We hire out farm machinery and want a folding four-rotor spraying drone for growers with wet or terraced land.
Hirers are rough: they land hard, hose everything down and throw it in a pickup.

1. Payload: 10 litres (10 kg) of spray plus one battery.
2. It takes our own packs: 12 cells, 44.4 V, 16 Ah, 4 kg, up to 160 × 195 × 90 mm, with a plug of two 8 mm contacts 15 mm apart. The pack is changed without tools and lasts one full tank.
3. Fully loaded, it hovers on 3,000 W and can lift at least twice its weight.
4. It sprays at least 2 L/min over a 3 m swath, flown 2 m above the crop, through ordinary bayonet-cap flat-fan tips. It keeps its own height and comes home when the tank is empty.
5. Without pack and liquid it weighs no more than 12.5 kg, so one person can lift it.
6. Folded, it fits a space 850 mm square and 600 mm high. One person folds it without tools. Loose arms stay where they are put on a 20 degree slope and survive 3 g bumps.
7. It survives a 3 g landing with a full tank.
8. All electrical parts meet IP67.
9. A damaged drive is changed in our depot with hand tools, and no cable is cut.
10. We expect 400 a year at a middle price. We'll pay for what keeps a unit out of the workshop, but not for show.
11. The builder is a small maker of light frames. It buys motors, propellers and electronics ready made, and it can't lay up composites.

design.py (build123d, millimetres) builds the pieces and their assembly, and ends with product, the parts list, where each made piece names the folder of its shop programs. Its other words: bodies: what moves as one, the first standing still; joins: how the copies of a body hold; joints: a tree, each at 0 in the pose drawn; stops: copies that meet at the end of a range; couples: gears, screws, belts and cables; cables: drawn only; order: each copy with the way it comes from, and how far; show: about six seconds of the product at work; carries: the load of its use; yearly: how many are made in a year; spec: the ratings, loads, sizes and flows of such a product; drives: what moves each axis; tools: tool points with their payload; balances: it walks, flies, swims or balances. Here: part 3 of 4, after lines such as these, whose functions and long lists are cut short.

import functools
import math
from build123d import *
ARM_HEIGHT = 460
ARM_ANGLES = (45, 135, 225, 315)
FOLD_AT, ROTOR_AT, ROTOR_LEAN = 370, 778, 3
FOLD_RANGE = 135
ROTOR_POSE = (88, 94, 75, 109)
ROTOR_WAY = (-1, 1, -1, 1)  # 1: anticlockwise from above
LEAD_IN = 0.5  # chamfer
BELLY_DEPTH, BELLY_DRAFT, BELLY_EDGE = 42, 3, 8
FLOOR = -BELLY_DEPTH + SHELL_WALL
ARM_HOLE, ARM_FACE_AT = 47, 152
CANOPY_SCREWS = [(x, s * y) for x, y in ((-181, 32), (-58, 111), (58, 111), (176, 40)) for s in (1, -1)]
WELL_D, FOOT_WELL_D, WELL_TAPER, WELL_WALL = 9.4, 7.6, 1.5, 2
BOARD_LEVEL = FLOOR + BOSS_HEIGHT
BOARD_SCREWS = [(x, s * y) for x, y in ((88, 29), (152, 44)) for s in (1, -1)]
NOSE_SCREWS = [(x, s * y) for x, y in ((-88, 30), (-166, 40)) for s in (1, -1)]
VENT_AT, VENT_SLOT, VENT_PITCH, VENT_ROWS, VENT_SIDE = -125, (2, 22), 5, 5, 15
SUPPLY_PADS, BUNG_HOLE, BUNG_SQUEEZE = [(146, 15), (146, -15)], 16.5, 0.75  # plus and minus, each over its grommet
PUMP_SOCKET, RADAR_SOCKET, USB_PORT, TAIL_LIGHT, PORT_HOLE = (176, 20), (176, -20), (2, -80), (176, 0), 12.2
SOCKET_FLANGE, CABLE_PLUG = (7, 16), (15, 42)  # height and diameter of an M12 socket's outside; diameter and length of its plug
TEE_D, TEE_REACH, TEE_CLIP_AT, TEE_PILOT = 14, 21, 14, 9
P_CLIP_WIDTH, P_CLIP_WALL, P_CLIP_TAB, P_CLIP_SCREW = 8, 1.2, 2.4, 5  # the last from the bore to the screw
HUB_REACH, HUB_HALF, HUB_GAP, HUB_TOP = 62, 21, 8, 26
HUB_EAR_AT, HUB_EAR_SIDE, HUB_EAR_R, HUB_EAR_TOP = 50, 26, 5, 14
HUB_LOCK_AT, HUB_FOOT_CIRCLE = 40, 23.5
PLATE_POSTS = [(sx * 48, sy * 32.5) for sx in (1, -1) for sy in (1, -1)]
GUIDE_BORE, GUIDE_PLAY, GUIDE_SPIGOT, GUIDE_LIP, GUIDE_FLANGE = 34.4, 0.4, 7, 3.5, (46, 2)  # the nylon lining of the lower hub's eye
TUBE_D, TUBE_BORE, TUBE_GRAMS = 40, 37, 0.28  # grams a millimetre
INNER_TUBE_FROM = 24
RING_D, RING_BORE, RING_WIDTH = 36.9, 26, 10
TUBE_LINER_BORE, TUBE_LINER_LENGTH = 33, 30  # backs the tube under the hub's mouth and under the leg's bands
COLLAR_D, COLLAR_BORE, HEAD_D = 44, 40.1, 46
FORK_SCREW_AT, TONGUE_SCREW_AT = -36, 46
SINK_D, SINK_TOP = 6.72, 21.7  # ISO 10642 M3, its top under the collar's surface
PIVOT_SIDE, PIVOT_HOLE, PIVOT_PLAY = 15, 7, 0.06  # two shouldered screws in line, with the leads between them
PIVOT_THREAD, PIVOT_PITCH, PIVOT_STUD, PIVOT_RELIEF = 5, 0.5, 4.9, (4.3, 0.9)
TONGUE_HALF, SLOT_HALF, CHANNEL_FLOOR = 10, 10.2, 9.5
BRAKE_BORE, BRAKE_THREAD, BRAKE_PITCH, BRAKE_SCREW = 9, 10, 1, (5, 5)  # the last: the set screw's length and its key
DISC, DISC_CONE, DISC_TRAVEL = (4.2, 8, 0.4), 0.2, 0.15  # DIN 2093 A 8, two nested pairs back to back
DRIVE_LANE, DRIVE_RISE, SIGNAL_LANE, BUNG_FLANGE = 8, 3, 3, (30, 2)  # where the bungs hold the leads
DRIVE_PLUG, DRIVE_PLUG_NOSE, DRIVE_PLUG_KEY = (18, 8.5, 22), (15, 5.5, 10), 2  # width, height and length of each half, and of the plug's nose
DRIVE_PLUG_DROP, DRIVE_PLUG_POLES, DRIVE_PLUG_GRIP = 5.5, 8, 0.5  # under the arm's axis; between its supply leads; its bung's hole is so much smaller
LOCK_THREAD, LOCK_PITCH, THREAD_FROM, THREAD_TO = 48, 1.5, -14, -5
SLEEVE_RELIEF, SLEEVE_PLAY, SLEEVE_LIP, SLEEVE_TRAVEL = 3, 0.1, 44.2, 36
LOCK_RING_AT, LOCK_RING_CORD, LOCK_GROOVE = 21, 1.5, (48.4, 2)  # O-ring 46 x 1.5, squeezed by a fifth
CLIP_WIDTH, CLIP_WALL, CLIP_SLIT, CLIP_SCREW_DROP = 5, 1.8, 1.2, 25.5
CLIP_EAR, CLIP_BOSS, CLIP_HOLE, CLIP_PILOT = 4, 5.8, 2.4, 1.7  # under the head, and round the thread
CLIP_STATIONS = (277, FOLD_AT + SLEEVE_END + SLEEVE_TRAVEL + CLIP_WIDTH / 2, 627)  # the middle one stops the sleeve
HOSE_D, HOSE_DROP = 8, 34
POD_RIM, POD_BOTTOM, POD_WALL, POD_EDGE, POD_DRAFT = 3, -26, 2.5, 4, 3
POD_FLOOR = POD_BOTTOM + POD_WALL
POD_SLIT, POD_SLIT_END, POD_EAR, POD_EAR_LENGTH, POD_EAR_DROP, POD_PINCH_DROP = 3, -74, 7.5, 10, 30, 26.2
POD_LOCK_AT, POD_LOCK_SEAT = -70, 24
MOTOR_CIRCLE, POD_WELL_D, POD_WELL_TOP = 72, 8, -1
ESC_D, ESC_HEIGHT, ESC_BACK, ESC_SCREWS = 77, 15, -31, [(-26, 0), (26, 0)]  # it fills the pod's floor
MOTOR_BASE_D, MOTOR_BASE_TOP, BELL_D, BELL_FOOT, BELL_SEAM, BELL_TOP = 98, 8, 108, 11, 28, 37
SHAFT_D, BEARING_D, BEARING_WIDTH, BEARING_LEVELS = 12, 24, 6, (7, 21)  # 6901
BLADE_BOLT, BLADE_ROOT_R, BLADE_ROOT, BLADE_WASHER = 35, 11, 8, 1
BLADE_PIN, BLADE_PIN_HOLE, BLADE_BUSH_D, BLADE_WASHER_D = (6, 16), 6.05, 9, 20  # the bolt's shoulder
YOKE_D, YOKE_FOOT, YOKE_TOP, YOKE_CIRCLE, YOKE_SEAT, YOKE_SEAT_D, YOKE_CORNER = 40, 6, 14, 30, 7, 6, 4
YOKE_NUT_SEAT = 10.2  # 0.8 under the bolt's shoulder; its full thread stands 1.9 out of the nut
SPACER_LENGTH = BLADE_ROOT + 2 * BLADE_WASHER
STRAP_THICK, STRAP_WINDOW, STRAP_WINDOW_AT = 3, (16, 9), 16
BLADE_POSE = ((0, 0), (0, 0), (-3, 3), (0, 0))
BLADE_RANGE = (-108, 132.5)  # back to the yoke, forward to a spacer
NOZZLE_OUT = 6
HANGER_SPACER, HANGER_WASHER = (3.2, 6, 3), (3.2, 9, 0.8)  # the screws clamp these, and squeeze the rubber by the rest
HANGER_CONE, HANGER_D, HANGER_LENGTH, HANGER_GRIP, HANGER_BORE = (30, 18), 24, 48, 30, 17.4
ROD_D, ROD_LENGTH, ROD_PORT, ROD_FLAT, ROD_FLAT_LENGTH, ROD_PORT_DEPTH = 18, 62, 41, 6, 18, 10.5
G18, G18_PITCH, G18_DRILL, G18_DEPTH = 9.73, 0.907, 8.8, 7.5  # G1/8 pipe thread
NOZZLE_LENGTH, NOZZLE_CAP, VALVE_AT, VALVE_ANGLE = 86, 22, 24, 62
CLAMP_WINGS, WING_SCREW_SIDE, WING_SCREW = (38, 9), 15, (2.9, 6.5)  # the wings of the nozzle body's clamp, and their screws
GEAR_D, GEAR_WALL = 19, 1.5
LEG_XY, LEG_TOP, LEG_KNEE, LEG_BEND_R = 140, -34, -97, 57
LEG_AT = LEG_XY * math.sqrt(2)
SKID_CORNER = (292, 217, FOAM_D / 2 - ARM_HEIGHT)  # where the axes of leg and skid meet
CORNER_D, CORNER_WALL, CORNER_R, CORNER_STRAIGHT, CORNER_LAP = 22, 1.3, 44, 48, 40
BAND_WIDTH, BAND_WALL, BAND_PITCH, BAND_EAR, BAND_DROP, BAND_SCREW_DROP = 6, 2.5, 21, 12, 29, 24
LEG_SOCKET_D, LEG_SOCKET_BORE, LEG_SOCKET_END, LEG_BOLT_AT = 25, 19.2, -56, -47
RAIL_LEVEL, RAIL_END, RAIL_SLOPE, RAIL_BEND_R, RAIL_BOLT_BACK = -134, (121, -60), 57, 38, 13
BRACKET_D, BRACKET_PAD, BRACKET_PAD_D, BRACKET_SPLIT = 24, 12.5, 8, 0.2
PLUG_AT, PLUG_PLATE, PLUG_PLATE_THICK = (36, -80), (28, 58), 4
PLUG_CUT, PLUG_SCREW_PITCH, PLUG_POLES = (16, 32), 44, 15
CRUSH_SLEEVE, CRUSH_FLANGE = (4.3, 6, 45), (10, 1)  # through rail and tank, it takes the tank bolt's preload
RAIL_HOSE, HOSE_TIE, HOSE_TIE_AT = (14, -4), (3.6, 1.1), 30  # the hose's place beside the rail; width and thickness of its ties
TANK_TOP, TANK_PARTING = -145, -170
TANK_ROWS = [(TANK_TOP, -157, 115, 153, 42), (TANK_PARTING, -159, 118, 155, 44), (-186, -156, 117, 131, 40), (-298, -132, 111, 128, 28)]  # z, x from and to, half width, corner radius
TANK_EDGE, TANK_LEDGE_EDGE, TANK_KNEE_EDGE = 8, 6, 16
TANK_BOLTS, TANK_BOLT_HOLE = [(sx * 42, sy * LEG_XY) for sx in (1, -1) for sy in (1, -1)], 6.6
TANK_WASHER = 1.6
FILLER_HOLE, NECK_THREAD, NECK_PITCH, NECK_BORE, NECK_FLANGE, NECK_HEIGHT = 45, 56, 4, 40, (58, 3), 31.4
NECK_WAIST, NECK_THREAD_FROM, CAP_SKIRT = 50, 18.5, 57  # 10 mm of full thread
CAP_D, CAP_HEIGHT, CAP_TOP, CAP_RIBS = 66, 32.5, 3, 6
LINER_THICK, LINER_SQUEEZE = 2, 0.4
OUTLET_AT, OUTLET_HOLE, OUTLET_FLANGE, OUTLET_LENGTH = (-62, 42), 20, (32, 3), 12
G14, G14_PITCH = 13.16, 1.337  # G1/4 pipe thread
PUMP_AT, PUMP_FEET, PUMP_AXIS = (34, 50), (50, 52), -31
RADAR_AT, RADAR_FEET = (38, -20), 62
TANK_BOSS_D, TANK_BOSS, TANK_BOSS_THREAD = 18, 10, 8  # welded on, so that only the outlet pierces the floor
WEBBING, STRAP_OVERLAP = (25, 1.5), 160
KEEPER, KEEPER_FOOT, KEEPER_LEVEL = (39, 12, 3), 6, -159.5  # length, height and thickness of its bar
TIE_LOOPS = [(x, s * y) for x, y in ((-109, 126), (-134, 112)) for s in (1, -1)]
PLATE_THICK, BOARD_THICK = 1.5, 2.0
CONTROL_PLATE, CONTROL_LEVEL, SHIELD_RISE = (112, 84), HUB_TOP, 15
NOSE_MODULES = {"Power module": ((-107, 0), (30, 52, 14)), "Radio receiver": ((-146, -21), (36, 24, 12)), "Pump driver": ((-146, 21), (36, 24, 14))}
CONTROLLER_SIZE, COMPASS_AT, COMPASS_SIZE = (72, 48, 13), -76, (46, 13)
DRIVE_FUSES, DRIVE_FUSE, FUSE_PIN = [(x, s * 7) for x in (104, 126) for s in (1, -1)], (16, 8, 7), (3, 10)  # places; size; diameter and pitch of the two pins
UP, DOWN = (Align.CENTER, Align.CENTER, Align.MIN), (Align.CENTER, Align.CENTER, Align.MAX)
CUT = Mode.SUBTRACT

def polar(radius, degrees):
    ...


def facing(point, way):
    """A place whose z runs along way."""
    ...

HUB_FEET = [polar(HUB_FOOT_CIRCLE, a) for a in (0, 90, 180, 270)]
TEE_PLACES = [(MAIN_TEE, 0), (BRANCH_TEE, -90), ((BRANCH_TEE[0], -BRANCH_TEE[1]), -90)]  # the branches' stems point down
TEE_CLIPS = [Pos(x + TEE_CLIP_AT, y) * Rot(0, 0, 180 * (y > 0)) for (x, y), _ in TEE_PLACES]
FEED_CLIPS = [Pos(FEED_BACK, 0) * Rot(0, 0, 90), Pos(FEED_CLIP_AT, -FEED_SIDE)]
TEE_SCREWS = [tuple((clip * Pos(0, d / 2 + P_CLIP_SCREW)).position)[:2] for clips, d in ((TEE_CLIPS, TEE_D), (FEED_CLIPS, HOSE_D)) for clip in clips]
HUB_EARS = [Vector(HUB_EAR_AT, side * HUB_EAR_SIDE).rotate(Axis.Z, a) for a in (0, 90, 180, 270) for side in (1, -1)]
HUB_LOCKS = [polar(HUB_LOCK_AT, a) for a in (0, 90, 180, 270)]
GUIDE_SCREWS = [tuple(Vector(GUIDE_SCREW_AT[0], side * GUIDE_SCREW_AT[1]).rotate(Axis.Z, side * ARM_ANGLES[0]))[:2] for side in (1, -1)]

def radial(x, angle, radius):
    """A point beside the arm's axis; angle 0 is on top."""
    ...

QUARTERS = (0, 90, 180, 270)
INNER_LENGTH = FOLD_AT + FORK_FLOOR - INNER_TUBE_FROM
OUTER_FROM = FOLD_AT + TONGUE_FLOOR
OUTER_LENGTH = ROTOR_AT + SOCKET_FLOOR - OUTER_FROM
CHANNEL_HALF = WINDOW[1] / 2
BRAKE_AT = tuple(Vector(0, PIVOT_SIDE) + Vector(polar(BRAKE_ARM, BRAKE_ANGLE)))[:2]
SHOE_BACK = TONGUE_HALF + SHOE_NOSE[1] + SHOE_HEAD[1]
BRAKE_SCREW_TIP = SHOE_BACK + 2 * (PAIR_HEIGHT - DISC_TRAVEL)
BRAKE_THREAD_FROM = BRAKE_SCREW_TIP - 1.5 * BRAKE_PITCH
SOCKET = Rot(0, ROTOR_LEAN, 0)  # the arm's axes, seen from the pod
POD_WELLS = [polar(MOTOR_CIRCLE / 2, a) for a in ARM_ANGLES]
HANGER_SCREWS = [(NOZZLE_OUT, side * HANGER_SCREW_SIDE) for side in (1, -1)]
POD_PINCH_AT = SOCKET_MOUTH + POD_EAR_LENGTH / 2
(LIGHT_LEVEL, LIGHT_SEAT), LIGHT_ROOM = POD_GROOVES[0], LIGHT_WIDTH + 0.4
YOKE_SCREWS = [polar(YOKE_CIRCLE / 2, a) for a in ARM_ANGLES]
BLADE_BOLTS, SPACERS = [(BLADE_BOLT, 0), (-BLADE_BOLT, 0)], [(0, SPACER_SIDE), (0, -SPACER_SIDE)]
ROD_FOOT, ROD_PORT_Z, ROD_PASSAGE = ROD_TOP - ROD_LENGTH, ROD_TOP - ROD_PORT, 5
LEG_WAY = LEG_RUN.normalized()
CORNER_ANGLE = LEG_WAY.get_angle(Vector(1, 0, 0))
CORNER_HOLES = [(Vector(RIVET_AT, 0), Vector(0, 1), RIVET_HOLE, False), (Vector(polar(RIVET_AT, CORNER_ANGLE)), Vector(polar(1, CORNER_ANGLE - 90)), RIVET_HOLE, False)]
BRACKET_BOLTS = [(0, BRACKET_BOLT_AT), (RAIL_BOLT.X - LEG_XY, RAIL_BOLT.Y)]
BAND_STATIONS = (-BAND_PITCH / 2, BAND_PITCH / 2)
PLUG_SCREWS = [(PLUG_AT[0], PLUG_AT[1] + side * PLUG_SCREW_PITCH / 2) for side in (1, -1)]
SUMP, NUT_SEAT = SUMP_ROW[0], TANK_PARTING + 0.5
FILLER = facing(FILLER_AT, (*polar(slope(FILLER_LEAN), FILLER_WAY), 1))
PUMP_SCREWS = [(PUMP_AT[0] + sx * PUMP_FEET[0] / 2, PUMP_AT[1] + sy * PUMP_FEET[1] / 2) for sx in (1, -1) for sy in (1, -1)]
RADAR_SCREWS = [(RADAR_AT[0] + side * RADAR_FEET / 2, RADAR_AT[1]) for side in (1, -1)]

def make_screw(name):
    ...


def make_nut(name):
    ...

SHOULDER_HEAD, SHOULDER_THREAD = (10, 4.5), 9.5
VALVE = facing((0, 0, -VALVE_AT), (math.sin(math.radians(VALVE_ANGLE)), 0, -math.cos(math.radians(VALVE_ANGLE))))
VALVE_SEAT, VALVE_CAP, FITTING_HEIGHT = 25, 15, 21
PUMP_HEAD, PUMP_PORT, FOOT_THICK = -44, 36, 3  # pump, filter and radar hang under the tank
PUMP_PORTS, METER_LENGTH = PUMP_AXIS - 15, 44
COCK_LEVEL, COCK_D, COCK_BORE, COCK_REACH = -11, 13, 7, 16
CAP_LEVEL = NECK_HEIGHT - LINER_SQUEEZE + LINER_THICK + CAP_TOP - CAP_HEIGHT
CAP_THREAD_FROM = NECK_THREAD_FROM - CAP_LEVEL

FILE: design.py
TANK_SIDE = [Vector(0, half, z) for z, _, _, half, _ in TANK_ROWS[:2]]
KEEPER_SEAT = Plane(TANK_SIDE[0] + (TANK_SIDE[1] - TANK_SIDE[0]) * (KEEPER_LEVEL - TANK_TOP) / (TANK_PARTING - TANK_TOP), x_dir=(-1, 0, 0), z_dir=Vector(1, 0, 0).cross(TANK_SIDE[1] - TANK_SIDE[0]))
KEEPERS = [Rot(0, 0, a) * Location(KEEPER_SEAT) for a in (0, 180)]


def keeper_bar(grow=0.0):
    """The section of the keeper's bar, or with grow that of the webbing round it."""
    _, height, thick = KEEPER
    with BuildSketch(Plane.YZ) as bar, Locations((0, WEBBING[1] + thick / 2)):
        SlotOverall(height + 2 * grow, thick + 2 * grow)
    return bar.sketch


def make_strap_keeper():
    length, height, thick = KEEPER
    with BuildPart() as keeper:
        extrude(keeper_bar(), length / 2 - KEEPER_FOOT, both=True)
        with GridLocations(length - KEEPER_FOOT, 0, 2, 1):
            Box(KEEPER_FOOT, height, WEBBING[1] + thick + 0.5, align=UP)
    return keeper.part


def make_battery_strap():
    """Each half is sewn round a keeper and passes under a rail; hook and loop close them over the pack."""
    width, thick = WEBBING
    half = [(at.Y, at.Z) for at in TANK_SIDE]
    with BuildPart() as strap:
        with BuildSketch(Plane.YZ) as band:
            Polygon(*reversed(half), *[(-y, z) for y, z in half], align=None)
            fillet(band.vertices().group_by(Axis.Y)[-1], TANK_EDGE)
            inside = band.sketch_local
            offset(amount=thick)
            add(inside, mode=CUT)
            with Locations((0, KEEPER_LEVEL)):
                Rectangle(4 * half[1][0], 40, align=(Align.CENTER, Align.MAX), mode=CUT)
            with Locations((0, TANK_TOP + 1.5 * thick)):
                Rectangle(STRAP_OVERLAP, thick)
        extrude(amount=width / 2, both=True)
        for seat in KEEPERS:
            extrude(seat * keeper_bar(thick), width / 2, both=True)
            extrude(seat * keeper_bar(), width / 2, both=True, mode=CUT)
    return strap.part


def make_hose_tie():
    """Closed round the rail, which lies along x, and the hose beside it."""
    width, thick = HOSE_TIE
    hose = Vector(RAIL_HOSE)
    lean = math.degrees(math.acos((GEAR_D - HOSE_D) / 2 / hose.length))
    out, back = (hose.normalized().rotate(Axis.Z, side * lean) for side in (1, -1))
    with BuildPart() as tie:
        with BuildSketch(Plane.YZ) as loop:
            Circle(GEAR_D / 2)
            with Locations(hose):
                Circle(HOSE_D / 2)
            Polygon(back * GEAR_D / 2, hose + back * HOSE_D / 2, hose + out * HOSE_D / 2, out * GEAR_D / 2, align=None)
            inside = loop.sketch_local
            offset(amount=thick)
            with Locations((-GEAR_D / 2 - 2.2, 0)):
                Rectangle(4, 5)  # its head
            add(inside, mode=CUT)
        extrude(amount=width / 2, both=True)
    return tie.part


def make_tie_loop():
    with BuildPart() as loop:
        with BuildSketch(Plane.YZ):
            RectangleRounded(16, 12, 4)
            RectangleRounded(9, 7, 2, mode=CUT)
            split(bisect_by=Plane.XZ, keep=Keep.BOTTOM)
        extrude(amount=2.5, both=True)
        Box(8, 18, 0.8, align=UP)
    return loop.part


# ---------------------------------------------------------------- where each copy stands
BODY = Pos(0, 0, ARM_HEIGHT)
ARMS = [BODY * Rot(0, 0, a) for a in ARM_ANGLES]
FOLDS = [arm * Pos(FOLD_AT, 0, 0) for arm in ARMS]
PODS = [arm * Pos(ROTOR_AT, 0, 0) * Rot(0, -ROTOR_LEAN, 0) for arm in ARMS]
ROTORS = [pod * Rot(0, 0, a) for pod, a in zip(PODS, ROTOR_POSE)]
QUADRANTS = [(1, 1), (-1, 1), (-1, -1), (1, -1)]
NOZZLES = [pod * Pos(NOZZLE_OUT, 0, POD_BOTTOM) * Rot(0, 0, -90 * sy - a) for pod, a, (_, sy) in zip(PODS, ARM_ANGLES, QUADRANTS)]  # valves face the centre line
KNUCKLES = [BODY * Pos(sx * LEG_XY, sy * LEG_XY) * Rot(0, 0, 90 - 90 * sx) * Location(Plane.XZ) for sx, sy in QUADRANTS]
CORNERS = [BODY * Location(Plane((sx * SKID_CORNER[0], sy * SKID_CORNER[1], SKID_CORNER[2]), x_dir=(-sx, 0, 0),
                                 z_dir=Vector(sx, 0, 0).cross(Vector(sx * LEG_WAY.X, sy * LEG_WAY.Y, LEG_WAY.Z)))) for sx, sy in QUADRANTS]
OVER, ACROSS, OUTWARD = Rot(180, 0, 0), Location(Plane.YZ), Rot(0, 90, 0)
PUMP = BODY * Pos(*PUMP_AT, SUMP - TANK_BOSS)
METER = PUMP * Pos(PUMP_HEAD, PUMP_PORT, PUMP_PORTS) * Rot(-90, 0, 0)
RADAR = BODY * Pos(*RADAR_AT, SUMP - TANK_BOSS)
FILTER = BODY * Pos(*OUTLET_AT, SUMP - OUTLET_LENGTH)
PLUG = KNUCKLES[0] * Pos(*PLUG_AT, BRACKET_PAD + PLUG_PLATE_THICK) * OVER
BLADE_LEVEL = BELL_TOP + YOKE_TOP + BLADE_WASHER + BLADE_ROOT / 2
SHIELD_LEVEL = CONTROL_LEVEL + PLATE_THICK + SHIELD_RISE
TEE_LEVEL, FEED_LEVEL = (-BELLY_DEPTH - P_CLIP_WALL - d / 2 for d in (TEE_D, HOSE_D))
PLUG_BUNG_AT = ROTOR_AT + POD_LOCK_AT + RING_WIDTH / 2
DRIVE_PLUG_AT = PLUG_BUNG_AT + BUNG_FLANGE[1] + LEAD_IN - DRIVE_PLUG[2]  # where plug and socket meet
PLACES = {}  # piece: [(the arm or side that the copy belongs to, its place)]


def place(piece, frame, *spots, of=None):
    PLACES.setdefault(piece, []).extend((of, frame * spot) for spot in spots or [Pos()])


def at_level(points, z, turn=Pos()):
    return [Pos(*point, z) * turn for point in points]


def named(pieces, of=None):
    """The names of the copies of these pieces: all, or those of one arm or side."""
    return [f"{piece}-{n}" for piece in pieces.split(", ") for n, (owner, _) in enumerate(PLACES[piece], 1) if of is None or owner == of]


def place_of(copy):
    piece, _, n = copy.rpartition("-")
    return PLACES[piece][int(n) - 1][1]


def copies(piece, shape):
    return [spot * shape for _, spot in PLACES[piece]]


HUB = ARMS[0]
place("Lower hub", HUB, OVER)
place("Lead guide", BODY, Pos(0, 0, -HUB_TOP))
place("Guide screw", BODY, *at_level(GUIDE_SCREWS, -HUB_TOP - GUIDE_FLANGE[1], OVER))
place("Upper hub", HUB)
place("Hub screw", HUB, *[Pos(ear.X, ear.Y, HUB_EAR_TOP) for ear in HUB_EARS])
place("Hub lock screw", HUB, *at_level(HUB_LOCKS, HUB_TOP))
for piece in ("Canopy", "Lower shell", "Tank", "Battery strap"):
    place(piece, BODY)
place("Nose gasket", BODY)
place("Side gasket", BODY, Pos(), Rot(0, 0, 180))
place("Tail gasket", BODY)
place("Shell screw", BODY, *at_level(HUB_FEET, -HUB_TOP - WELL_WALL, OVER))
place("Canopy insert", BODY, *at_level(CANOPY_SCREWS, 0, OVER))
place("Canopy screw", BODY, *at_level(CANOPY_SCREWS, -WELL_WALL, OVER))
place("Cable bung", BODY, *at_level(SUPPLY_PADS, -BELLY_DEPTH))
for piece, spot in (("Pump socket", PUMP_SOCKET), ("Radar socket", RADAR_SOCKET), ("USB port", USB_PORT), ("Tail light", TAIL_LIGHT)):
    place(piece, BODY, Pos(*spot, -BELLY_DEPTH))
    place("Panel nut", BODY, Pos(*spot, FLOOR))
for piece, spot in (("Pump plug", PUMP_SOCKET), ("Radar plug", RADAR_SOCKET)):
    place(piece, BODY, Pos(*spot, -BELLY_DEPTH - SOCKET_FLANGE[0]))
place("Vent membrane", BODY, Pos(VENT_AT, 0, FLOOR))
place("Tee", BODY, *[Pos(*spot, TEE_LEVEL) * Rot(turn, 0, 0) for spot, turn in TEE_PLACES])
place("Tee clip", BODY * Pos(0, 0, -BELLY_DEPTH), *TEE_CLIPS)
place("Feed clip", BODY * Pos(0, 0, -BELLY_DEPTH), *FEED_CLIPS)
place("Tee screw", BODY, *at_level(TEE_SCREWS, -BELLY_DEPTH - P_CLIP_TAB, OVER))
place("Distribution board", BODY, Pos(0, 0, BOARD_LEVEL))
place("Drive fuse", BODY, *at_level(DRIVE_FUSES, BOARD_LEVEL + BOARD_THICK))
place("Nose plate", BODY, Pos(0, 0, BOARD_LEVEL))
place("Board screw", BODY, *at_level(BOARD_SCREWS, BOARD_LEVEL + BOARD_THICK), *at_level(NOSE_SCREWS, BOARD_LEVEL + PLATE_THICK))
for piece, (spot, _) in NOSE_MODULES.items():
    place(piece, BODY, Pos(*spot, BOARD_LEVEL + PLATE_THICK))
place("Controller plate", BODY, Pos(0, 0, CONTROL_LEVEL))
place("Flight controller", BODY, Pos(0, 0, CONTROL_LEVEL + PLATE_THICK))
place("Standoff", BODY, *at_level(PLATE_POSTS, CONTROL_LEVEL + PLATE_THICK))
place("Shield plate", BODY, Pos(0, 0, SHIELD_LEVEL))
place("Shield screw", BODY, *at_level(PLATE_POSTS, SHIELD_LEVEL + PLATE_THICK))
place("Satellite compass", BODY, Pos(COMPASS_AT, 0, SHIELD_LEVEL + PLATE_THICK))

for k, (arm, fold, pod, rotor, nozzle, knuckle, corner, (sx, sy)) in enumerate(zip(ARMS, FOLDS, PODS, ROTORS, NOZZLES, KNUCKLES, CORNERS, QUADRANTS)):
    fit = functools.partial(place, of=k)
    fit("Inner tube", arm, Pos(INNER_TUBE_FROM, 0))
    fit("Outer tube", arm, Pos(OUTER_FROM, 0))
    fit("Support ring", arm, *[Pos(x, 0) for x in (HUB_LOCK_AT, FOLD_AT + FORK_SCREW_AT, FOLD_AT + TONGUE_SCREW_AT, ROTOR_AT + POD_LOCK_AT)])
    fit("Tube liner", arm, Pos(HUB_LOCK_AT + (RING_WIDTH + TUBE_LINER_LENGTH) / 2, 0), Pos(LEG_AT, 0))
    fit("Plug bung", arm, Pos(PLUG_BUNG_AT, 0) * ACROSS)
    for piece in ("Drive plug", "Drive socket"):
        fit(piece, arm, Pos(DRIVE_PLUG_AT, 0, -DRIVE_PLUG_DROP) * ACROSS)
    fit("Arm seal", arm, Pos(ARM_FACE_AT, 0) * OUTWARD)
    fit("Hose clip", arm, *[Pos(x, 0) * ACROSS for x in CLIP_STATIONS])
    fit("Clip screw", arm, *[facing((x, CLIP_EAR, -CLIP_SCREW_DROP), (0, 1, 0)) for x in CLIP_STATIONS])
    for piece in ("Hinge fork", "Hinge tongue", "Lock sleeve"):
        fit(piece, fold)
    fit("Collar screw", fold, *[facing(radial(x, a, SINK_TOP), radial(0, a, 1)) for x in (FORK_SCREW_AT, TONGUE_SCREW_AT) for a in QUARTERS])
    fit("Lead bung", fold, Pos(FORK_SCREW_AT + RING_WIDTH / 2, 0) * ACROSS, Pos(TONGUE_SCREW_AT - RING_WIDTH / 2, 0) * ACROSS * OVER)
    fit("Pivot screw", fold, *[Pos(0, PIVOT_SIDE) * side * Pos(0, 0, TONGUE_HALF) for side in (Pos(), OVER)])
    brakes = [Pos(*BRAKE_AT) * side for side in (Pos(), OVER)]
    fit("Brake shoe", fold, *[brake * Pos(0, 0, TONGUE_HALF) for brake in brakes])
    stack = Pos(0, 0, (SHOE_BACK + BRAKE_SCREW_TIP) / 2)
    fit("Brake spring", fold, *[brake * stack * way * Pos(0, 0, n * DISC[2]) for way, n in ((OVER, 1), (OVER, 0), (Pos(), 0), (Pos(), 1)) for brake in brakes])
    fit("Brake screw", fold, *[brake * Pos(0, 0, BRAKE_SCREW_TIP) for brake in brakes])
    fit("Lock ring", fold, Pos(LOCK_RING_AT, 0) * OUTWARD)

    for piece in ("Motor pod", "Motor base", "Motor windings"):
        fit(piece, pod)
    fit("Pod lock screw", pod * SOCKET, Pos(POD_LOCK_AT, 0, POD_LOCK_SEAT))
    fit("Pod pinch screw", pod * SOCKET, facing((POD_PINCH_AT, POD_EAR + 0.2, -POD_PINCH_DROP), (0, 1, 0)))
    fit("Pod light", pod, Pos(0, 0, LIGHT_LEVEL))
    fit("Speed controller", pod, Pos(0, 0, POD_FLOOR))
    fit("Controller screw", pod, *at_level(ESC_SCREWS, POD_BOTTOM, OVER))
    fit("Motor screw", pod, *at_level(POD_WELLS, POD_WELL_TOP, OVER))
    fit("Bearing outer ring", pod, *[Pos(0, 0, z) for z in BEARING_LEVELS])
    fit("Bearing inner ring", rotor, *[Pos(0, 0, z) for z in BEARING_LEVELS])
    fit("Motor circlip", rotor, Pos(0, 0, BEARING_LEVELS[0] - 1))
    fit("Motor bell", rotor)
    yoke = rotor * Pos(0, 0, BELL_TOP)
    fit("Propeller yoke", yoke)
    fit("Yoke screw", yoke, *at_level(YOKE_SCREWS, YOKE_SEAT))
    fit("Spacer", yoke, *at_level(SPACERS, YOKE_TOP))
    fit("Centre post", yoke, Pos(0, 0, YOKE_TOP))
    fit("Blade washer", yoke, *at_level(BLADE_BOLTS, YOKE_TOP), *at_level(BLADE_BOLTS, YOKE_TOP + BLADE_WASHER + BLADE_ROOT))
    roots = [Rot(0, 0, a) * Pos(BLADE_BOLT, 0, BLADE_LEVEL) * Rot(0, 0, pose) for a, pose in zip((0, 180), BLADE_POSE[k])]
    fit("Blade" if ROTOR_WAY[k] > 0 else "Mirrored blade", rotor, *roots)
    fit("Blade bush", rotor, *[root * Pos(0, 0, -BLADE_ROOT / 2) for root in roots])
    fit("Propeller strap", yoke, Pos(0, 0, YOKE_TOP + SPACER_LENGTH))
    fit("Strap screw", yoke, *at_level(SPACERS, YOKE_TOP + SPACER_LENGTH + STRAP_THICK))
    fit("Centre screw", yoke, Pos(0, 0, YOKE_TOP + SPACER_LENGTH + STRAP_THICK))
    fit("Blade bolt", yoke, *at_level(BLADE_BOLTS, YOKE_TOP + SPACER_LENGTH + STRAP_THICK))
    fit("Blade nut", yoke, *at_level(BLADE_BOLTS, YOKE_NUT_SEAT, OVER))

    fit("Nozzle hanger", pod, Pos(NOZZLE_OUT, 0, POD_BOTTOM))
    for piece, drop in (("Hanger spacer", 0), ("Hanger washer", HANGER_SPACER[2]), ("Hanger screw", HANGER_SPACER[2] + HANGER_WASHER[2])):
        fit(piece, pod, *at_level(HANGER_SCREWS, POD_BOTTOM - drop, OVER))
    fit("Hanger clamp", nozzle, Pos(0, 0, 2 - HANGER_LENGTH))
    fit("Nozzle rod", nozzle)
    fit("Hose fitting", nozzle, Pos(ROD_FLAT, 0, ROD_PORT_Z) * OUTWARD)
    body = nozzle * Pos(0, 0, ROD_FOOT)
    fit("Nozzle body", body)
    fit("Wing screw", body, *[Pos(0, side * WING_SCREW_SIDE, -1) for side in (1, -1)])
    fit("Valve cap", body * VALVE, Pos(0, 0, VALVE_SEAT))
    fit("Valve button", body * VALVE, Pos(0, 0, VALVE_SEAT + VALVE_CAP))
    fit("Nozzle cap", body, Pos(0, 0, -NOZZLE_LENGTH))
    fit("Nozzle tip", body, Pos(0, 0, -NOZZLE_LENGTH))

    top = arm * Pos(LEG_AT, 0)
    fit("Clamp band", top, *[Pos(x, 0) * ACROSS for x in BAND_STATIONS])
    fit("Band screw", top, *[facing((x, BAND_EAR, -BAND_SCREW_DROP), (0, 1, 0)) for x in BAND_STATIONS])
    fit("Band nut", top, *[facing((x, -BAND_EAR, -BAND_SCREW_DROP), (0, -1, 0)) for x in BAND_STATIONS])
    fit("Leg socket", top)
    fit("Leg bolt", top, facing((0, sx * sy * LEG_SOCKET_D / 2, LEG_BOLT_AT), (0, sx * sy, 0)))
    fit("Leg nut", top, facing((0, -sx * sy * LEG_SOCKET_D / 2, LEG_BOLT_AT), (0, -sx * sy, 0)))
    fit("Leg" if sx == sy else "Mirrored leg", BODY, Pos(sx * LEG_XY, sy * LEG_XY) * Rot(0, 0, 90 - 90 * sx))
    fit("Corner bend", corner)
    fit("Foam sleeve", corner)
    fit("Rivet", corner, *[facing(spot + way * CORNER_D / 2, way) for spot, way, _, _ in CORNER_HOLES])
    fit("Rail bracket", knuckle)
    fit("Mirrored rail bracket", knuckle)
    out, plate = -sx * sy, PLUG_PLATE_THICK * (k == 0)
    fit("Plug mount bolt" if plate else "Bracket bolt", knuckle, *[facing((*spot, out * BRACKET_PAD), (0, 0, out)) for spot in BRACKET_BOLTS])
    fit("Bracket nut", knuckle, *[facing((*spot, -out * (BRACKET_PAD + plate)), (0, 0, -out)) for spot in BRACKET_BOLTS])

place("Plug mount", KNUCKLES[0], Pos(0, 0, BRACKET_PAD))
place("Battery plug", PLUG)
place("Plug cap", PLUG)
place("Plug screw", KNUCKLES[0], *at_level(PLUG_SCREWS, BRACKET_PAD, OVER))
for side in (1, -1):
    place("Skid bar", BODY, Location(Plane((0, side * SKID_CORNER[1], SKID_CORNER[2]), x_dir=(1, 0, 0), z_dir=(0, -side * LEG_WAY.Y, -LEG_WAY.Z))), of=side)
    place("Hanger rail", BODY, Pos(0, side * LEG_XY), of=side)
    place("Hose tie", BODY * Rot(0, 0, 90 - 90 * side), *[Pos(x, LEG_XY, RAIL_LEVEL) for x in (HOSE_TIE_AT, -HOSE_TIE_AT)], of=side)
place("Strap keeper", BODY, *KEEPERS)
place("Tank spacer", BODY, *at_level(TANK_BOLTS, TANK_TOP))
place("Crush sleeve", BODY, *at_level(TANK_BOLTS, RAIL_LEVEL + GEAR_D / 2))
place("Tank bolt", BODY, *at_level(TANK_BOLTS, RAIL_LEVEL + GEAR_D / 2 + CRUSH_FLANGE[1]))
place("Tank washer", BODY, *at_level(TANK_BOLTS, NUT_SEAT, OVER))
place("Tank nut", BODY, *at_level(TANK_BOLTS, NUT_SEAT - TANK_WASHER, OVER))
place("Tie loop", BODY, *at_level(TIE_LOOPS, TANK_TOP))
place("Filler neck", BODY * FILLER)
place("Cap liner", BODY * FILLER, Pos(0, 0, NECK_HEIGHT - LINER_SQUEEZE))
place("Filler cap", BODY * FILLER, Pos(0, 0, CAP_LEVEL))
place("Tank outlet", BODY, Pos(*OUTLET_AT, SUMP) * OVER)
place("Filter", FILTER)
place("Filter cock", FILTER, Pos(0, 0, COCK_LEVEL))
place("Tank boss", BODY, *at_level(PUMP_SCREWS + RADAR_SCREWS, SUMP - TANK_BOSS, OVER))
place("Flow meter", METER)
place("Pump", PUMP)
place("Pump shaft", PUMP, Pos(PUMP_HEAD, 0, PUMP_AXIS))
place("Height radar", RADAR)
place("Foot screw", BODY, *at_level(PUMP_SCREWS + RADAR_SCREWS, SUMP - TANK_BOSS - FOOT_THICK, OVER))

# Screws in metal that have no lock nut are set with medium threadlocker
SCREWS = {
    "Hub screw": "ISO4762 M4x30", "Hub lock screw": "ISO4762 M3x12", "Shell screw": "ISO4762 M3x10", "Canopy screw": "ISO4762 M4x10",
    "Tee screw": "TAPPING 2.9x9.5", "Board screw": "TAPPING 2.9x9.5", "Shield screw": "ISO7380 M3x6", "Clip screw": "TAPPING 2.2x9.5",
    "Collar screw": "ISO10642 M3x8", "Pod lock screw": "ISO7380 M3x10", "Pod pinch screw": "ISO4762 M3x16",
    "Controller screw": "ISO7380 M3x6", "Motor screw": "ISO4762 M4x10", "Yoke screw": "ISO4762 M3x12", "Strap screw": "ISO7380 M3x20",
    "Hanger screw": "ISO7380 M3x10", "Band screw": "ISO4762 M3x30", "Leg bolt": "ISO7380 M3x30",
    "Bracket bolt": "ISO7380 M3x30", "Plug mount bolt": "ISO7380 M3x35", "Plug screw": "ISO7380 M3x8", "Tank bolt": "ISO4762 M4x55",
    "Foot screw": "ISO4762 M4x10", "Guide screw": "ISO7380 M3x8", "Centre screw": "ISO7380 M4x20",
}
LOCK_NUTS = {"Blade nut": "ISO7040 M5", "Band nut": "ISO10511 M3", "Leg nut": "ISO10511 M3", "Bracket nut": "ISO10511 M3", "Tank nut": "ISO10511 M4"}


def fasteners(piece):
    return copies(piece, make_screw(SCREWS[piece]) if piece in SCREWS else make_nut(LOCK_NUTS[piece]))


# ---------------------------------------------------------------- what the pieces are
BLACK, ALLOY = "black anodised", "aluminium 6061-T6"
MADE = {
    "Canopy": ("ASA", "#f0302c plastic"),
    "Lower shell": ("ASA", "#f0302c plastic"),
    "Tank": ("HDPE", "#f6f3ea plastic"),
    "Filler neck": ("HDPE", "#f6f3ea plastic"),
    "Tank outlet": ("HDPE", "#f6f3ea plastic"),
    "Controller plate": ("phenolic laminate", "black plastic"),
    "Shield plate": ("phenolic laminate", "green plastic"),
    "Nose plate": ("phenolic laminate", "black plastic"),
    "Distribution board": ("FR4", "black plastic"),
    "Motor pod": ("aluminium A380", "black paint"),
    "Arm seal": ("rubber EPDM", "black rubber"),
    "Plug cap": ("rubber EPDM", "black rubber"),
    "Lead bung": ("rubber EPDM", "black rubber"),
    "Nozzle hanger": ("rubber EPDM", "black rubber"),
    "Hose clip": ("PA6", "black plastic"),
    "Brake shoe": ("phosphor bronze", "bronze"),
    "Rail bracket": ("PA6-GF30", "black plastic"),
    "Mirrored rail bracket": ("PA6-GF30", "black plastic"),
    **dict.fromkeys(("Lower hub", "Upper hub", "Support ring", "Tube liner", "Hinge fork", "Hinge tongue", "Lock sleeve",
                     "Propeller yoke", "Propeller strap", "Nozzle rod", "Clamp band", "Leg socket", "Plug mount"), (ALLOY, BLACK)),
    **dict.fromkeys(("Leg", "Mirrored leg", "Corner bend", "Skid bar", "Hanger rail"), ("aluminium 6063-T6", BLACK)),
    "Pivot screw": ("stainless steel 303", "stainless steel"),
    "Plug bung": ("rubber EPDM", "black rubber"),
    "Lead guide": ("PA12", "white plastic"),
}
MOTOR = "brushless outrunner motor 10010, potted and rated IP67, 120 KV, 44.4 V, 60 A, 14 kgf, on two 6901 bearings"
NOZZLE = "spray nozzle G1/8 with anti-drip valve, self-aligning bayonet cap and 110 degree flat fan tip, 0.57 L/min at 2.8 bar"
STRAINER = "suction strainer G1/4 with shut-off cock, 80 mesh, 8 mm push-in outlet"
CAP = "screw cap 56 x 4 with liner and one-way breather valve"
DIAPHRAGM_PUMP = "brushless motor 24 V 60 W with diaphragm pump head, 3.5 L/min, 10 bar"


def thread(d, pitch, start, end, male=False):
    return {"male": male, "d": d, "pitch": pitch, "from": list(start), "to": list(end)}


def unit(name, material, finish, grams, *threads, **more):
    return {"bought": name, "material": material, "finish": finish, "grams": grams, **({"threads": list(threads)} if threads else {}), **more}


PANEL_THREAD = thread(12, 0.75, (0, 0, 0), (0, 0, 11), True)
M12_PAIRS = {"Pump": "T-coded, 12 A", "Radar": "A-coded, 4 pins, 4 A"}
BOUGHT = {
    **{piece: {"bought": name, "finish": "stainless steel"} for piece, name in (SCREWS | LOCK_NUTS).items()},
    **{piece: unit(f"sealing socket screw M{d} x 10, with an O-ring in its head", "stainless steel", "stainless steel", grams, thread(d, pitch, (0, 0, 0), (0, 0, -10), True))
       for piece, d, pitch, grams in (("Shell screw", 3, 0.5, 0.9), ("Canopy screw", 4, 0.7, 1.7))},
    # A blade pulls 1.7 kN at full speed: 24 MPa on its bush's seat, and 180 MPa of bending in the bolt's plain shoulder. Its lock nut sets the friction.
    "Blade bolt": unit("shoulder screw 6 x 16, M5, class 12.9, ground up to its head, zinc flake", "steel", "zinc steel", 7.3,
                       thread(5, 0.8, (0, 0, -BLADE_PIN[1]), (0, 0, -BLADE_PIN[1] - SHOULDER_THREAD), True)),
    "Blade bush": unit("sintered bronze bush 6 x 9 x 8", "sintered bronze", "bronze", 1.9),
    **{piece: unit(f"self-adhesive closed-cell EPDM foam seal, L section 2.2 x 5.2, cut {length} long", "foam", "black foam", 0.3) for piece, length in (("Nose gasket", 275), ("Side gasket", 181), ("Tail gasket", 277))},
    "Hanger spacer": unit("aluminium round spacer M3 x 3, plain, outside 6", "aluminium", "aluminium", 0.2),
    "Hanger washer": unit("large washer ISO7093 M3, 9 x 0.8", "stainless steel", "stainless steel", 0.35),
    "Crush sleeve": unit("flanged compression limiter M4 x 45, outside 6", "stainless steel", "stainless steel", 5.4),
    "Hose tie": unit("cable tie 3.6 x 140, nylon, 180 N", "PA6", "black plastic", 0.5, flexible=True),
    **{piece: unit(f"roll-wrapped carbon fibre tube {TUBE_D} x {TUBE_BORE}, 3K twill, supplied {length} long and drilled", "carbon fibre", "#2b2b2f plastic", round(TUBE_GRAMS * length))
       for piece, length in (("Inner tube", INNER_LENGTH), ("Outer tube", OUTER_LENGTH))},
    "Canopy insert": {"bought": "INSERT M4x8"},
    "Blade washer": unit("thrust washer 6.2 x 20 x 1, acetal", "acetal", "black plastic", 0.4),
    "Motor base": unit(MOTOR, "aluminium 7075", BLACK, 100, *[thread(4, 0.7, (*at, POD_RIM), (*at, BELL_FOOT)) for at in POD_WELLS]),
    "Motor windings": unit(MOTOR, "copper on silicon steel", "copper", 235),
    "Motor bell": unit(MOTOR, "aluminium and steel", BLACK, 175, *[thread(3, 0.5, (*at, BELL_TOP), (*at, BELL_TOP - 7)) for at in YOKE_SCREWS]),
    "Bearing outer ring": unit(MOTOR, "bearing steel", "steel", 8),
    "Bearing inner ring": unit(MOTOR, "bearing steel", "steel", 3),
    "Motor circlip": unit(MOTOR, "spring steel", "blackened steel", 0.5),
    "Speed controller": unit("round potted sensorless speed controller for a 100 mm motor, 12 cells, 80 A, with a 12 V lamp output", "aluminium and resin", "dark grey plastic", 110,
                             *[thread(3, 0.5, (*at, 0), (*at, 5.5)) for at in ESC_SCREWS]),
    "Blade": unit("folding propeller blade 30 x 9 inch, anticlockwise", "carbon-filled nylon", "#3c3e46 plastic", 62),
    "Mirrored blade": unit("folding propeller blade 30 x 9 inch, clockwise", "carbon-filled nylon", "#3c3e46 plastic", 62),
    "Spacer": unit("aluminium round spacer M3 x 10, plain, outside 6", "aluminium", BLACK, 0.6),
    "Strap screw": {"bought": SCREWS["Strap screw"], "material": "stainless steel", "finish": "blackened stainless steel"},
    "Centre post": unit("aluminium round spacer M4 x 10, plain, outside 10", "aluminium", "aluminium", 1.7),
    "Drive plug": unit("flat keyed cable plug with a moulded back, two 60 A and two signal contacts", "PA6", "yellow plastic", 8),
    "Drive socket": unit("flat keyed cable socket, two 60 A and two signal contacts", "PA6", "yellow plastic", 7),
    "Pod light": unit("self-adhesive LED strip in silicone, 5 x 113, IP67, 12 V 1 W", "silicone", "#d9d9d6 plastic", 1.5),
    "Brake screw": unit("hollow set screw M10 x 1 x 5, flat end, with a locking patch", "stainless steel", "stainless steel", 1.9,
                        thread(BRAKE_THREAD, BRAKE_PITCH, (0, 0, BRAKE_SCREW[0]), (0, 0, 0), True)),
    "Brake spring": unit("disc spring DIN 2093 A, 8 x 4.2 x 0.4, 210 N", "stainless spring steel", "stainless steel", 0.11, flexible=True),
    "Lock ring": {"bought": "ORING 46x1.5", "material": "rubber EPDM"},
    # Nozzle bodies, filter and flow meter go in with thread sealant, which also keeps them clocked; the hose fitting has its own O-ring
    "Nozzle body": unit(NOZZLE, "acetal", "black plastic", 34, thread(G18, G18_PITCH, (0, 0, 0), (0, 0, 6), True),
                        thread(19, 1.5, *[(VALVE * Pos(0, 0, VALVE_SEAT + z)).position for z in (0, 8)], True),
                        *[thread(WING_SCREW[0], 1.1, (0, y, -1), (0, y, -8)) for y in (WING_SCREW_SIDE, -WING_SCREW_SIDE)]),
    "Wing screw": unit(NOZZLE, "stainless steel", "stainless steel", 0.5, thread(WING_SCREW[0], 1.1, (0, 0, 0), (0, 0, -WING_SCREW[1]), True)),
    "Valve cap": unit(NOZZLE, "acetal", "black plastic", 9, thread(19, 1.5, (0, 0, 0), (0, 0, 8))),
    "Valve button": unit(NOZZLE, "acetal", "#e03a28 plastic", 1),
    "Nozzle cap": unit(NOZZLE, "acetal", "#12c08c plastic", 9),
    "Nozzle tip": unit(NOZZLE, "acetal", "#12c08c plastic", 1.5),
    "Hose fitting": unit("push-in fitting G1/8, 8 mm tube, straight, 10 bar", "brass", "nickel", 16.3, thread(G18, G18_PITCH, (0, 0, 0), (0, 0, -6), True)),
    "Hanger clamp": unit("stepless ear clamp 24 x 7", "stainless steel", "blackened steel", 3),
    "Tee": unit("push-in tee, 8 mm tube, 10 bar", "acetal", "black plastic", 10),
    **{piece: unit(f"nylon P-clip for {d} mm", "PA6", "black plastic", 0.8, flexible=True) for piece, d in (("Tee clip", TEE_D), ("Feed clip", HOSE_D))},
    "Pump": unit(DIAPHRAGM_PUMP, "steel and polypropylene", "black plastic", 330, thread(G14, G14_PITCH, *[(PUMP_HEAD, PUMP_PORT - y, PUMP_PORTS) for y in (0, 11)])),
    "Pump shaft": unit(DIAPHRAGM_PUMP, "steel", "steel", 70),
    "Filter": unit(STRAINER, "polypropylene", "black plastic", 30, thread(G14, G14_PITCH, (0, 0, 0), (0, 0, 10), True)),
    "Filter cock": unit(STRAINER, "polypropylene", "black plastic", 4),
    "Flow meter": unit("turbine flow meter G1/4, 0.3 to 6 L/min, 10 bar, 8 mm push-in outlet, bus output, 12 V 0.2 W", "acetal", "black plastic", 25, thread(G14, G14_PITCH, (0, 0, 0), (0, 0, -9), True)),
    "Filler cap": unit(CAP, "HDPE", "white plastic", 26, thread(NECK_THREAD, NECK_PITCH, (0, 0, CAP_THREAD_FROM), (0, 0, CAP_HEIGHT - CAP_TOP))),
    "Cap liner": unit(CAP, "rubber FKM", "black rubber", 4),
    "Battery strap": unit("battery strap, 25 mm hook-and-loop webbing", "fabric", "black fabric", 16, flexible=True),
    "Strap keeper": unit("weld-on keeper for 25 mm webbing", "HDPE", "black plastic", 1.5),
    "Tie loop": unit("weld-on tie loop 16 x 5", "HDPE", "grey plastic", 0.3),
    "Tank boss": unit("spin-weld boss with a blind moulded-in brass nut M4", "HDPE", "white plastic", 3, thread(4, 0.7, (0, 0, 0), (0, 0, -TANK_BOSS_THREAD))),
    "Rivet": unit("blind rivet 3.2 x 8, dome, grip 3 to 5", "stainless steel", "stainless steel", 0.6, set=True),
    "Foam sleeve": unit("foam grip tube 21 x 33 x 155", "foam", "#2c2a28 foam", 12),
    "Tank spacer": unit("nylon washer 6.4 x 12 x 1.5", "PA6", "black plastic", 0.2),
    "Tank washer": unit("heavy washer DIN 7349 M4", "stainless steel", "stainless steel", 1.2),
    "Standoff": unit("male-female hexagon standoff M3 x 15 + 6", "brass", "brass", 3.3, thread(3, 0.5, (0, 0, 0), (0, 0, -6), True), thread(3, 0.5, (0, 0, SHIELD_RISE), (0, 0, SHIELD_RISE - 7))),
    "Cable bung": unit("sealing grommet M16, IP67, for a 16.5 mm hole and 5 to 7 mm cable", "rubber EPDM", "black rubber", 2),
    "Vent membrane": unit("self-adhesive pressure-equalising membrane on polyester fleece, 31 x 60", "PET", "white plastic", 0.5),
    **{f"{load} socket": unit(f"circular panel socket M12, IP67 with O-ring, {poles}", "brass", "nickel", 12, PANEL_THREAD, thread(12, 1, *[(0, 0, z - SOCKET_FLANGE[0]) for z in (0, 6.5)]))
       for load, poles in M12_PAIRS.items()},
    **{f"{load} plug": unit(f"moulded cable plug M12, IP67, {poles}", "PA6", "black plastic", 14, thread(12, 1, (0, 0, 0), (0, 0, 6), True)) for load, poles in M12_PAIRS.items()},
    "USB port": unit("capped USB panel socket M12, IP67 with O-ring", "PA6", "black plastic", 6, PANEL_THREAD),
    "Tail light": unit("status LED panel lamp M12, IP67 with O-ring, 5 V 1 W", "PC", "clear", 4, PANEL_THREAD),
    "Panel nut": unit("panel nut M12 x 0.75", "brass", "nickel", 2, thread(12, 0.75, (0, 0, 0), (0, 0, 3))),
    "Battery plug": unit("anti-spark panel plug with brass nuts, two 8 mm contacts, 110 A, 300 A for 10 s", "PA6", "black plastic", 30, *[thread(3, 0.5, (0, side * PLUG_SCREW_PITCH / 2, 0), (0, side * PLUG_SCREW_PITCH / 2, -5)) for side in (1, -1)]),
    "Flight controller": unit("flight controller for spraying, with inertial unit and barometer, 5 V 4 W", "aluminium", "dark grey paint", 75),
    "Satellite compass": unit("satellite receiver with compass, 5 V 0.5 W", "ABS", "black plastic", 35),
    "Power module": unit("power module, 12 cells to 5 V 3 A and 12 V 1 A, reports the pack's voltage", "aluminium", "dark grey paint", 40),
    "Radio receiver": unit("2.4 GHz radio receiver, 5 V 0.5 W", "ABS", "black plastic", 12),
    "Drive fuse": unit("board fuse 100 A, 60 V DC, with press-in pins", "PA6", "yellow plastic", 5),
    "Pump driver": unit("pump driver, 12 cells to 24 V 6 A, pulse-width input", "aluminium", "dark grey paint", 30),
    "Height radar": unit("24 GHz height radar with a second bus port, 12 V 2 W", "ABS", "black plastic", 60),
}
CUT_THREADS = {
    "Hinge fork": [thread(LOCK_THREAD, LOCK_PITCH, (THREAD_FROM, 0, 0), (THREAD_TO - 1, 0, 0), True),
                   *[thread(BRAKE_THREAD, BRAKE_PITCH, (*BRAKE_AT, side * HEAD_D / 2), (*BRAKE_AT, side * BRAKE_THREAD_FROM)) for side in (1, -1)]],
    "Hinge tongue": [thread(PIVOT_THREAD, PIVOT_PITCH, (0, PIVOT_SIDE, side * TONGUE_HALF), (0, PIVOT_SIDE, side * CHANNEL_HALF)) for side in (1, -1)],
    "Pivot screw": [thread(PIVOT_THREAD, PIVOT_PITCH, (0, 0, -PIVOT_RELIEF[1]), (0, 0, -PIVOT_STUD), True)],
    "Lock sleeve": [thread(LOCK_THREAD, LOCK_PITCH, (THREAD_FROM, 0, 0), (THREAD_TO, 0, 0))],
}
PIECES = {piece: {"folder": piece.lower().replace(" ", "_"), "material": material, "finish": finish, **({"threads": CUT_THREADS[piece]} if piece in CUT_THREADS else {})}
          for piece, (material, finish) in MADE.items()} | BOUGHT


# ---------------------------------------------------------------- what moves
def point(frame, *at):
    return [round(v, 4) for v in (frame * Pos(*at)).position]


def heading(frame, *way):
    return [round(v, 6) for v in ((frame * Pos(*way)).position - frame.position).normalized()]


def hinge(name, on, frame, *at, axis=(0, 0, 1), **more):
    return {"name": name, "type": "hinge", "on": on, "moves": name, "at": point(frame, *at), "axis": heading(frame, *axis), **more}


MOTOR_PARTS = "Motor base, Motor windings, Motor bell, Bearing outer ring, Bearing inner ring, Motor circlip"
NOZZLE_PARTS = "Nozzle body, Wing screw, Valve cap, Valve button, Nozzle cap, Nozzle tip"
BLADES = [named("Blade" if way > 0 else "Mirrored blade", k) for k, way in enumerate(ROTOR_WAY)]
SLEEVE_OFF = 360 * SLEEVE_TRAVEL / LOCK_PITCH
BODIES = {"frame": named("Lower hub"), "pump shaft": named("Pump shaft"), "filler cap": named("Filler cap, Cap liner"), "filter cock": named("Filter cock")}
JOINTS = [hinge("pump shaft", "frame", PUMP, PUMP_HEAD, 0, PUMP_AXIS, axis=(1, 0, 0)),
          hinge("filter cock", "frame", FILTER, 0, 0, COCK_LEVEL, axis=(1, 0, 0)),
          hinge("filler cap", "frame", BODY * FILLER, 0, 0, NECK_HEIGHT, type="screw", pitch=NECK_PITCH, range=[0, 360 * (NECK_HEIGHT + LEAD_IN - NECK_THREAD_FROM) / NECK_PITCH], comes_out=True)]
DRIVES = [{"joint": "pump shaft", "by": named("Pump, Pump shaft"), "rated": 0.15, "peak": 0.3, "speed": 18000}]
STOPS, COUPLES, PARKED = [], [], {}
for k, (fold, rotor) in enumerate(zip(FOLDS, ROTORS)):
    arm_name, sleeve_name, rotor_name = (f"{name} {k + 1}" for name in ("arm", "sleeve", "rotor"))
    BODIES[arm_name] = (named("Outer tube, Hinge tongue, Pivot screw, Drive socket, Drive plug, Plug bung, Motor pod, Pod light, Pod lock screw, Pod pinch screw, Speed controller, Controller screw, "
                              "Motor screw, Motor base, Motor windings, Bearing outer ring, Nozzle hanger, Hanger spacer, Hanger washer, Hanger screw, Hanger clamp, Nozzle rod, Hose fitting, " + NOZZLE_PARTS, k)
                        + named("Support ring", k)[2:] + named("Lead bung", k)[1:] + named("Collar screw", k)[4:] + named("Hose clip", k)[1:] + named("Clip screw", k)[1:])
    BODIES[sleeve_name] = named("Lock sleeve, Lock ring", k)
    BODIES[rotor_name] = named("Motor bell, Bearing inner ring, Motor circlip, Propeller yoke, Yoke screw, Spacer, Centre post, Blade washer, Propeller strap, Strap screw, Centre screw, Blade bolt, Blade nut", k)
    parked = {rotor_name: 90 - ROTOR_POSE[k]}  # yoke across the arm, both blades along it
    blade_joints = []
    for n, (blade, pose) in enumerate(zip(BLADES[k], BLADE_POSE[k])):
        name = f"blade {k + 1}{'ab'[n]}"
        back, forward = (ROTOR_WAY[k] * end - pose for end in BLADE_RANGE)
        BODIES[name] = [blade, named("Blade bush", k)[n]]
        blade_joints.append(hinge(name, rotor_name, place_of(blade), 0, 0, 0, range=sorted((back, forward)), holds_by=[named("Blade washer", k)[2 + n], blade]))
        STOPS += [{"joint": name, "at": back, "between": [blade, *named("Propeller yoke", k)]}, {"joint": name, "at": forward, "between": [blade, named("Spacer", k)[(n + (ROTOR_WAY[k] < 0)) % 2]]}]
        parked[name] = (90, -90)[n] - pose
    PARKED |= parked
    # The sleeve locks the open arm. Unlocked or folded, it stays by two brakes: disc springs press each shoe on a cheek of the tongue with 420 N, 10.5 mm from the pivot,
    # which holds 2.6 N m, or 6.5 N at the motor, or the arm's weight to a tilt of 30 degrees. With the tongue centred by two feelers, each set screw is turned in until its springs are flat
    # and then back by a tenth of a turn; that takes up all tolerances, and wear later.
    JOINTS += [hinge(arm_name, "frame", fold, 0, PIVOT_SIDE, 0, range=[0, FOLD_RANGE], after={f"{sleeve_name}.turn": SLEEVE_OFF, **parked}, holds_by=[named("Brake shoe", k)[0], *named("Hinge tongue", k)]),
               hinge(sleeve_name, arm_name, fold, 0, 0, 0, axis=(1, 0, 0), type="turn-slide", range={"slide": [0, SLEEVE_TRAVEL], "turn": [0, SLEEVE_OFF]}),
               hinge(rotor_name, arm_name, rotor, 0, 0, BEARING_LEVELS[1]), *blade_joints]
    STOPS += [{"joint": arm_name, "at": end, "between": named("Hinge tongue, Hinge fork", k)} for end in (0, FOLD_RANGE)]
    STOPS.append({"joint": f"{sleeve_name}.slide", "at": SLEEVE_TRAVEL, "between": [*named("Lock sleeve", k), named("Hose clip", k)[1]]})
    # The sleeve is a union nut that seats on the tongue's cone. Over its last two turns its O-ring rides up on the tongue's head and brakes it with 2 N m,
    COUPLES.append({"follows": f"{sleeve_name}.slide", "drive": f"{sleeve_name}.turn", "ratio": LOCK_PITCH / 360, "between": named("Lock sleeve, Hinge fork", k)})
    DRIVES.append({"joint": rotor_name, "by": named("Motor windings, Motor bell", k), "rated": 2.5, "peak": 4.5, "speed": 24000})


def joined(these, those, how):
    return [[a, b, how] for a in these for b in those]


JOINS = [
    *joined(named("Canopy insert"), named("Canopy"), "press"),  # melted in with a hot tip; the knurl that bites into the hole's wall isn't drawn
    *joined(named("Filler neck, Tank outlet, Tank boss, Tie loop, Strap keeper"), named("Tank"), "weld"),  # neck, outlet and bosses by spinning, the others on a hot plate
    *[[clip, tee, "clamp"] for clip, tee in zip(named("Tee clip"), named("Tee"))],
    *joined(named("Drive fuse"), named("Distribution board"), "press"),
    *joined(named("Plug cap"), named("Battery plug"), "press"),
    # The modules stick on pads of foam tape, which damp the rotors' shaking; the pads aren't drawn
    *joined(named("Power module, Radio receiver, Pump driver"), named("Nose plate"), "glue"),
    *joined(named("Flight controller"), named("Controller plate"), "glue"),
    *joined(named("Satellite compass"), named("Shield plate"), "glue"),
    *joined(named("Vent membrane"), named("Lower shell"), "glue"),
    *joined(named("Nose gasket, Side gasket, Tail gasket"), named("Lower shell"), "glue"),
    *joined(named("Battery strap"), named("Strap keeper"), "sew"),  # each end is sewn to itself round the keeper's bar
    *[join for side in (1, -1) for join in joined(named("Hose tie", side), named("Hanger rail", side), "tie")],
]
for k in range(4):
    inner, outer, rings, clips = named("Inner tube", k), named("Outer tube", k), named("Support ring", k), named("Hose clip", k)
    JOINS += joined(rings[:2] + named("Tube liner, Hinge fork", k), inner, "glue") + joined(rings[2:] + named("Hinge tongue", k), outer, "glue")
    JOINS += joined(clips[:1] + named("Clamp band", k) + named("Upper hub"), inner, "clamp") + joined(clips[1:] + named("Motor pod", k), outer, "clamp")
    JOINS += joined(named("Hanger clamp, Nozzle rod", k), named("Nozzle hanger", k), "clamp") + joined(named("Valve button", k), named("Valve cap", k), "press")
    JOINS += [[plug, ring, "press"] for plug, ring in zip(named("Lead bung, Plug bung", k), rings[1:])] + joined(named("Arm seal", k), inner, "press")
    JOINS += joined(named("Pod light", k), named("Motor pod", k), "glue")
    JOINS += joined(named("Drive plug", k), named("Plug bung, Drive socket", k), "press") + [[bush, blade, "press"] for bush, blade in zip(named("Blade bush", k), BLADES[k])]


# ---------------------------------------------------------------- order of assembly
def put(names, way=None, travel=40, **more):
    return {"put": names, **({"from": way, "travel": travel} if way else {}), **more}


def offer(names, travel=40, way=(0, 0, 1)):
    """Steps in which each copy comes along an axis of its own, as a screw does."""
    ways = {}
    for name in names:
        ways.setdefault(tuple(round(v, 5) + 0.0 for v in heading(place_of(name), *way)), []).append(name)
    return [put(alike, list(along), travel) for along, alike in ways.items()]

def group(name, *steps):
    return {"group": name, "steps": list(steps)}


ABOVE, BELOW = [0, 0, 1], [0, 0, -1]
LEGS = [named("Leg" if sx == sy else "Mirrored leg", k) for k, (sx, sy) in enumerate(QUADRANTS)]


def whole_arm(k):
    """Rings and liners are set by a jig. The leads go in with the first bung and are threaded, bare, through fork, tongue and second bung.
    They come out 105 mm beyond the outer tube's end, where the drive socket is crimped on. The brakes go in from outside, and are set on the finished arm."""
    out, back, name = heading(ARMS[k], 1, 0, 0), heading(ARMS[k], -1, 0, 0), f"arm {k + 1}"
    rings, liners, bungs, clips, clip_screws, screws, discs = (named(piece, k) for piece in ("Support ring", "Tube liner", "Lead bung", "Hose clip", "Clip screw", "Collar screw", "Brake spring"))
    return group(name, put(named("Inner tube", k)), put(liners[1:], back, 200), put(liners[:1], back, 60), put(rings[:1], back, 30), put(rings[1:2], out, 30),
                 put(named("Arm seal", k), back, 150), put(named("Clamp band", k), out, 180), put(clips[:1], out, 90), *offer(clip_screws[:1], 15),
                 put(bungs[:1], out, 30), put(named("Hinge fork", k), out), *offer(screws[:4], 15),
                 put(named("Hinge tongue", k), out, 30), *offer(named("Pivot screw", k), 20), *offer(named("Brake shoe", k), 20),
                 *[put([disc], way, 20) for disc, way in zip(discs, (ABOVE, BELOW) * 4)], *offer(named("Brake screw", k), 15),
                 group(f"{name} outer tube", put(named("Outer tube", k)), put(rings[2:3], back, 40), put(rings[3:], out, 30), put(bungs[1:], back, 40)),
                 put([f"@{name} outer tube"], out, 40), *offer(screws[4:], 15),
                 group(f"{name} sleeve", put(named("Lock sleeve", k)), put(named("Lock ring", k), in_place="opened")), put([f"@{name} sleeve"], out, 370),
                 put(clips[1:], out, 290), *offer(clip_screws[1:], 15))


def drive_set(k):
    """The controller's plug is fed through the pod's duct and hangs 50 mm out of its socket. It takes its bung and is mated in the open; then the arm's spare lead coils back into the tube,
    and the bung is pressed home. As the pod slides on, its tail is drawn back and laid in a loop. The motor stands on edge beside the pod while its leads are soldered
    to the controller and sealed with silicone; they are laid on the loop, and the motor closes the pod. A drive comes off the other way round, and no lead is cut."""
    up, down, out = heading(PODS[k], 0, 0, 1), heading(PODS[k], 0, 0, -1), heading(ARMS[k], 1, 0, 0)
    return [group(f"pod {k + 1}", put(named("Motor pod", k)), put(named("Pod light", k), heading(PODS[k], 1, 0, 0), 40), put(named("Speed controller", k), up), *offer(named("Controller screw", k), 15),
                  put(named("Nozzle hanger", k), down, 10), put(named("Hanger spacer", k), down, 10), put(named("Hanger washer", k), down, 10),
                  *offer(named("Hanger screw", k), 15), put(named("Hanger clamp", k), down, 15), put(named("Nozzle rod", k), down),
                  *offer(named("Hose fitting", k), 15), put(named(NOZZLE_PARTS, k), down, 15)),
            group(f"plug {k + 1}", put(named("Drive plug", k)), put(named("Plug bung", k), heading(ARMS[k], -1, 0, 0), 35), put(named("Drive socket", k), heading(ARMS[k], -1, 0, 0), 15)),
            put([f"@plug {k + 1}"], out, 50), put([f"@pod {k + 1}"], out, 45), *offer(named("Pod lock screw, Pod pinch screw", k), 20),
            put(named(MOTOR_PARTS, k), up, 20), *offer(named("Motor screw", k))]


def propeller(k):
    up, washers = heading(PODS[k], 0, 0, 1), named("Blade washer", k)
    blades = [step for blade, bush in zip(BLADES[k], named("Blade bush", k)) for step in (group(f"bushed {blade}", put([blade]), put([bush], up, 10)), put([f"@bushed {blade}"], up))]
    return [put(named("Propeller yoke", k), up), put(named("Yoke screw", k), up), put(washers[:2] + named("Spacer, Centre post", k), up), *blades, put(washers[2:], up), put(named("Propeller strap", k), up),
            put(named("Strap screw, Centre screw", k), up), *[put([nut], heading(ROTORS[k], side, 0, 0)) for nut, side in zip(named("Blade nut", k), (1, -1))], put(named("Blade bolt", k), up)]


def skid_frame(side):
    corners = [k for k, (_, sy) in enumerate(QUADRANTS) if sy == side]
    steps = [put(named("Skid bar", side))]
    for k in corners:
        steps += [group(f"corner {k + 1}", put(named("Corner bend", k)), put(named("Foam sleeve", k), along=named("Corner bend", k)[0])), put([f"@corner {k + 1}"], [QUADRANTS[k][0], 0, 0], CORNER_LAP + 5),
                  put(LEGS[k], heading(CORNERS[k], *polar(1, CORNER_ANGLE)), CORNER_LAP + 5), *offer(named("Rivet", k), 15)]
    halves = [named("Mirrored rail bracket, Rail bracket", k)[::-QUADRANTS[k][0] * side] for k in corners]  # inner, outer
    steps += [put([half[0] for half in halves], [0, -side, 0], 20), put(named("Hanger rail", side), [0, side, 0], 30), put([half[1] for half in halves], [0, side, 0], 20)]
    if side > 0:
        steps += [put(named("Plug mount"), [0, -1, 0], 10)]
    for k in corners:
        steps += offer(named("Plug mount bolt, Bracket bolt", k)) + offer(named("Bracket nut", k), 15)
    return group(f"skid frame {(3 - side) // 2}", *steps)


ORDER = [
    put(named("Lower hub")), put(named("Lead guide"), BELOW, 15), put(named("Guide screw"), BELOW, 15),
    *[step for k in range(4) for step in (whole_arm(k), put([f"@arm {k + 1}"], ABOVE, 40))],  # each arm's leads are laid through the open hub's eye and pressed into their seat
    put(named("Upper hub"), ABOVE, 30), put(named("Hub screw"), ABOVE), put(named("Hub lock screw"), ABOVE, 20),
    group("lower shell", put(named("Lower shell")), put(named("Cable bung"), BELOW, 15), put(named("Pump socket, Radar socket, USB port, Tail light"), BELOW, 20), put(named("Panel nut"), ABOVE, 50),
          put(named("Vent membrane"), ABOVE, 50), put(named("Nose gasket, Side gasket, Tail gasket"), ABOVE, 10),
          *[step for clip, tee in zip(named("Tee clip"), named("Tee")) for step in (group(f"clipped {tee}", put([tee]), put([clip], [1, 0, 0], 15)), put([f"@clipped {tee}"], BELOW, 10))],
          put(named("Feed clip"), BELOW, 10), put(named("Tee screw"), BELOW, 30),
          group("fused board", put(named("Distribution board")), put(named("Drive fuse"), ABOVE, 15)), put(["@fused board"], ABOVE), put(named("Nose plate"), ABOVE), put(named("Board screw"), ABOVE), put(named("Power module, Radio receiver, Pump driver"), ABOVE)),
    put(["@lower shell"], BELOW, 70), put(named("Shell screw"), BELOW, 30),
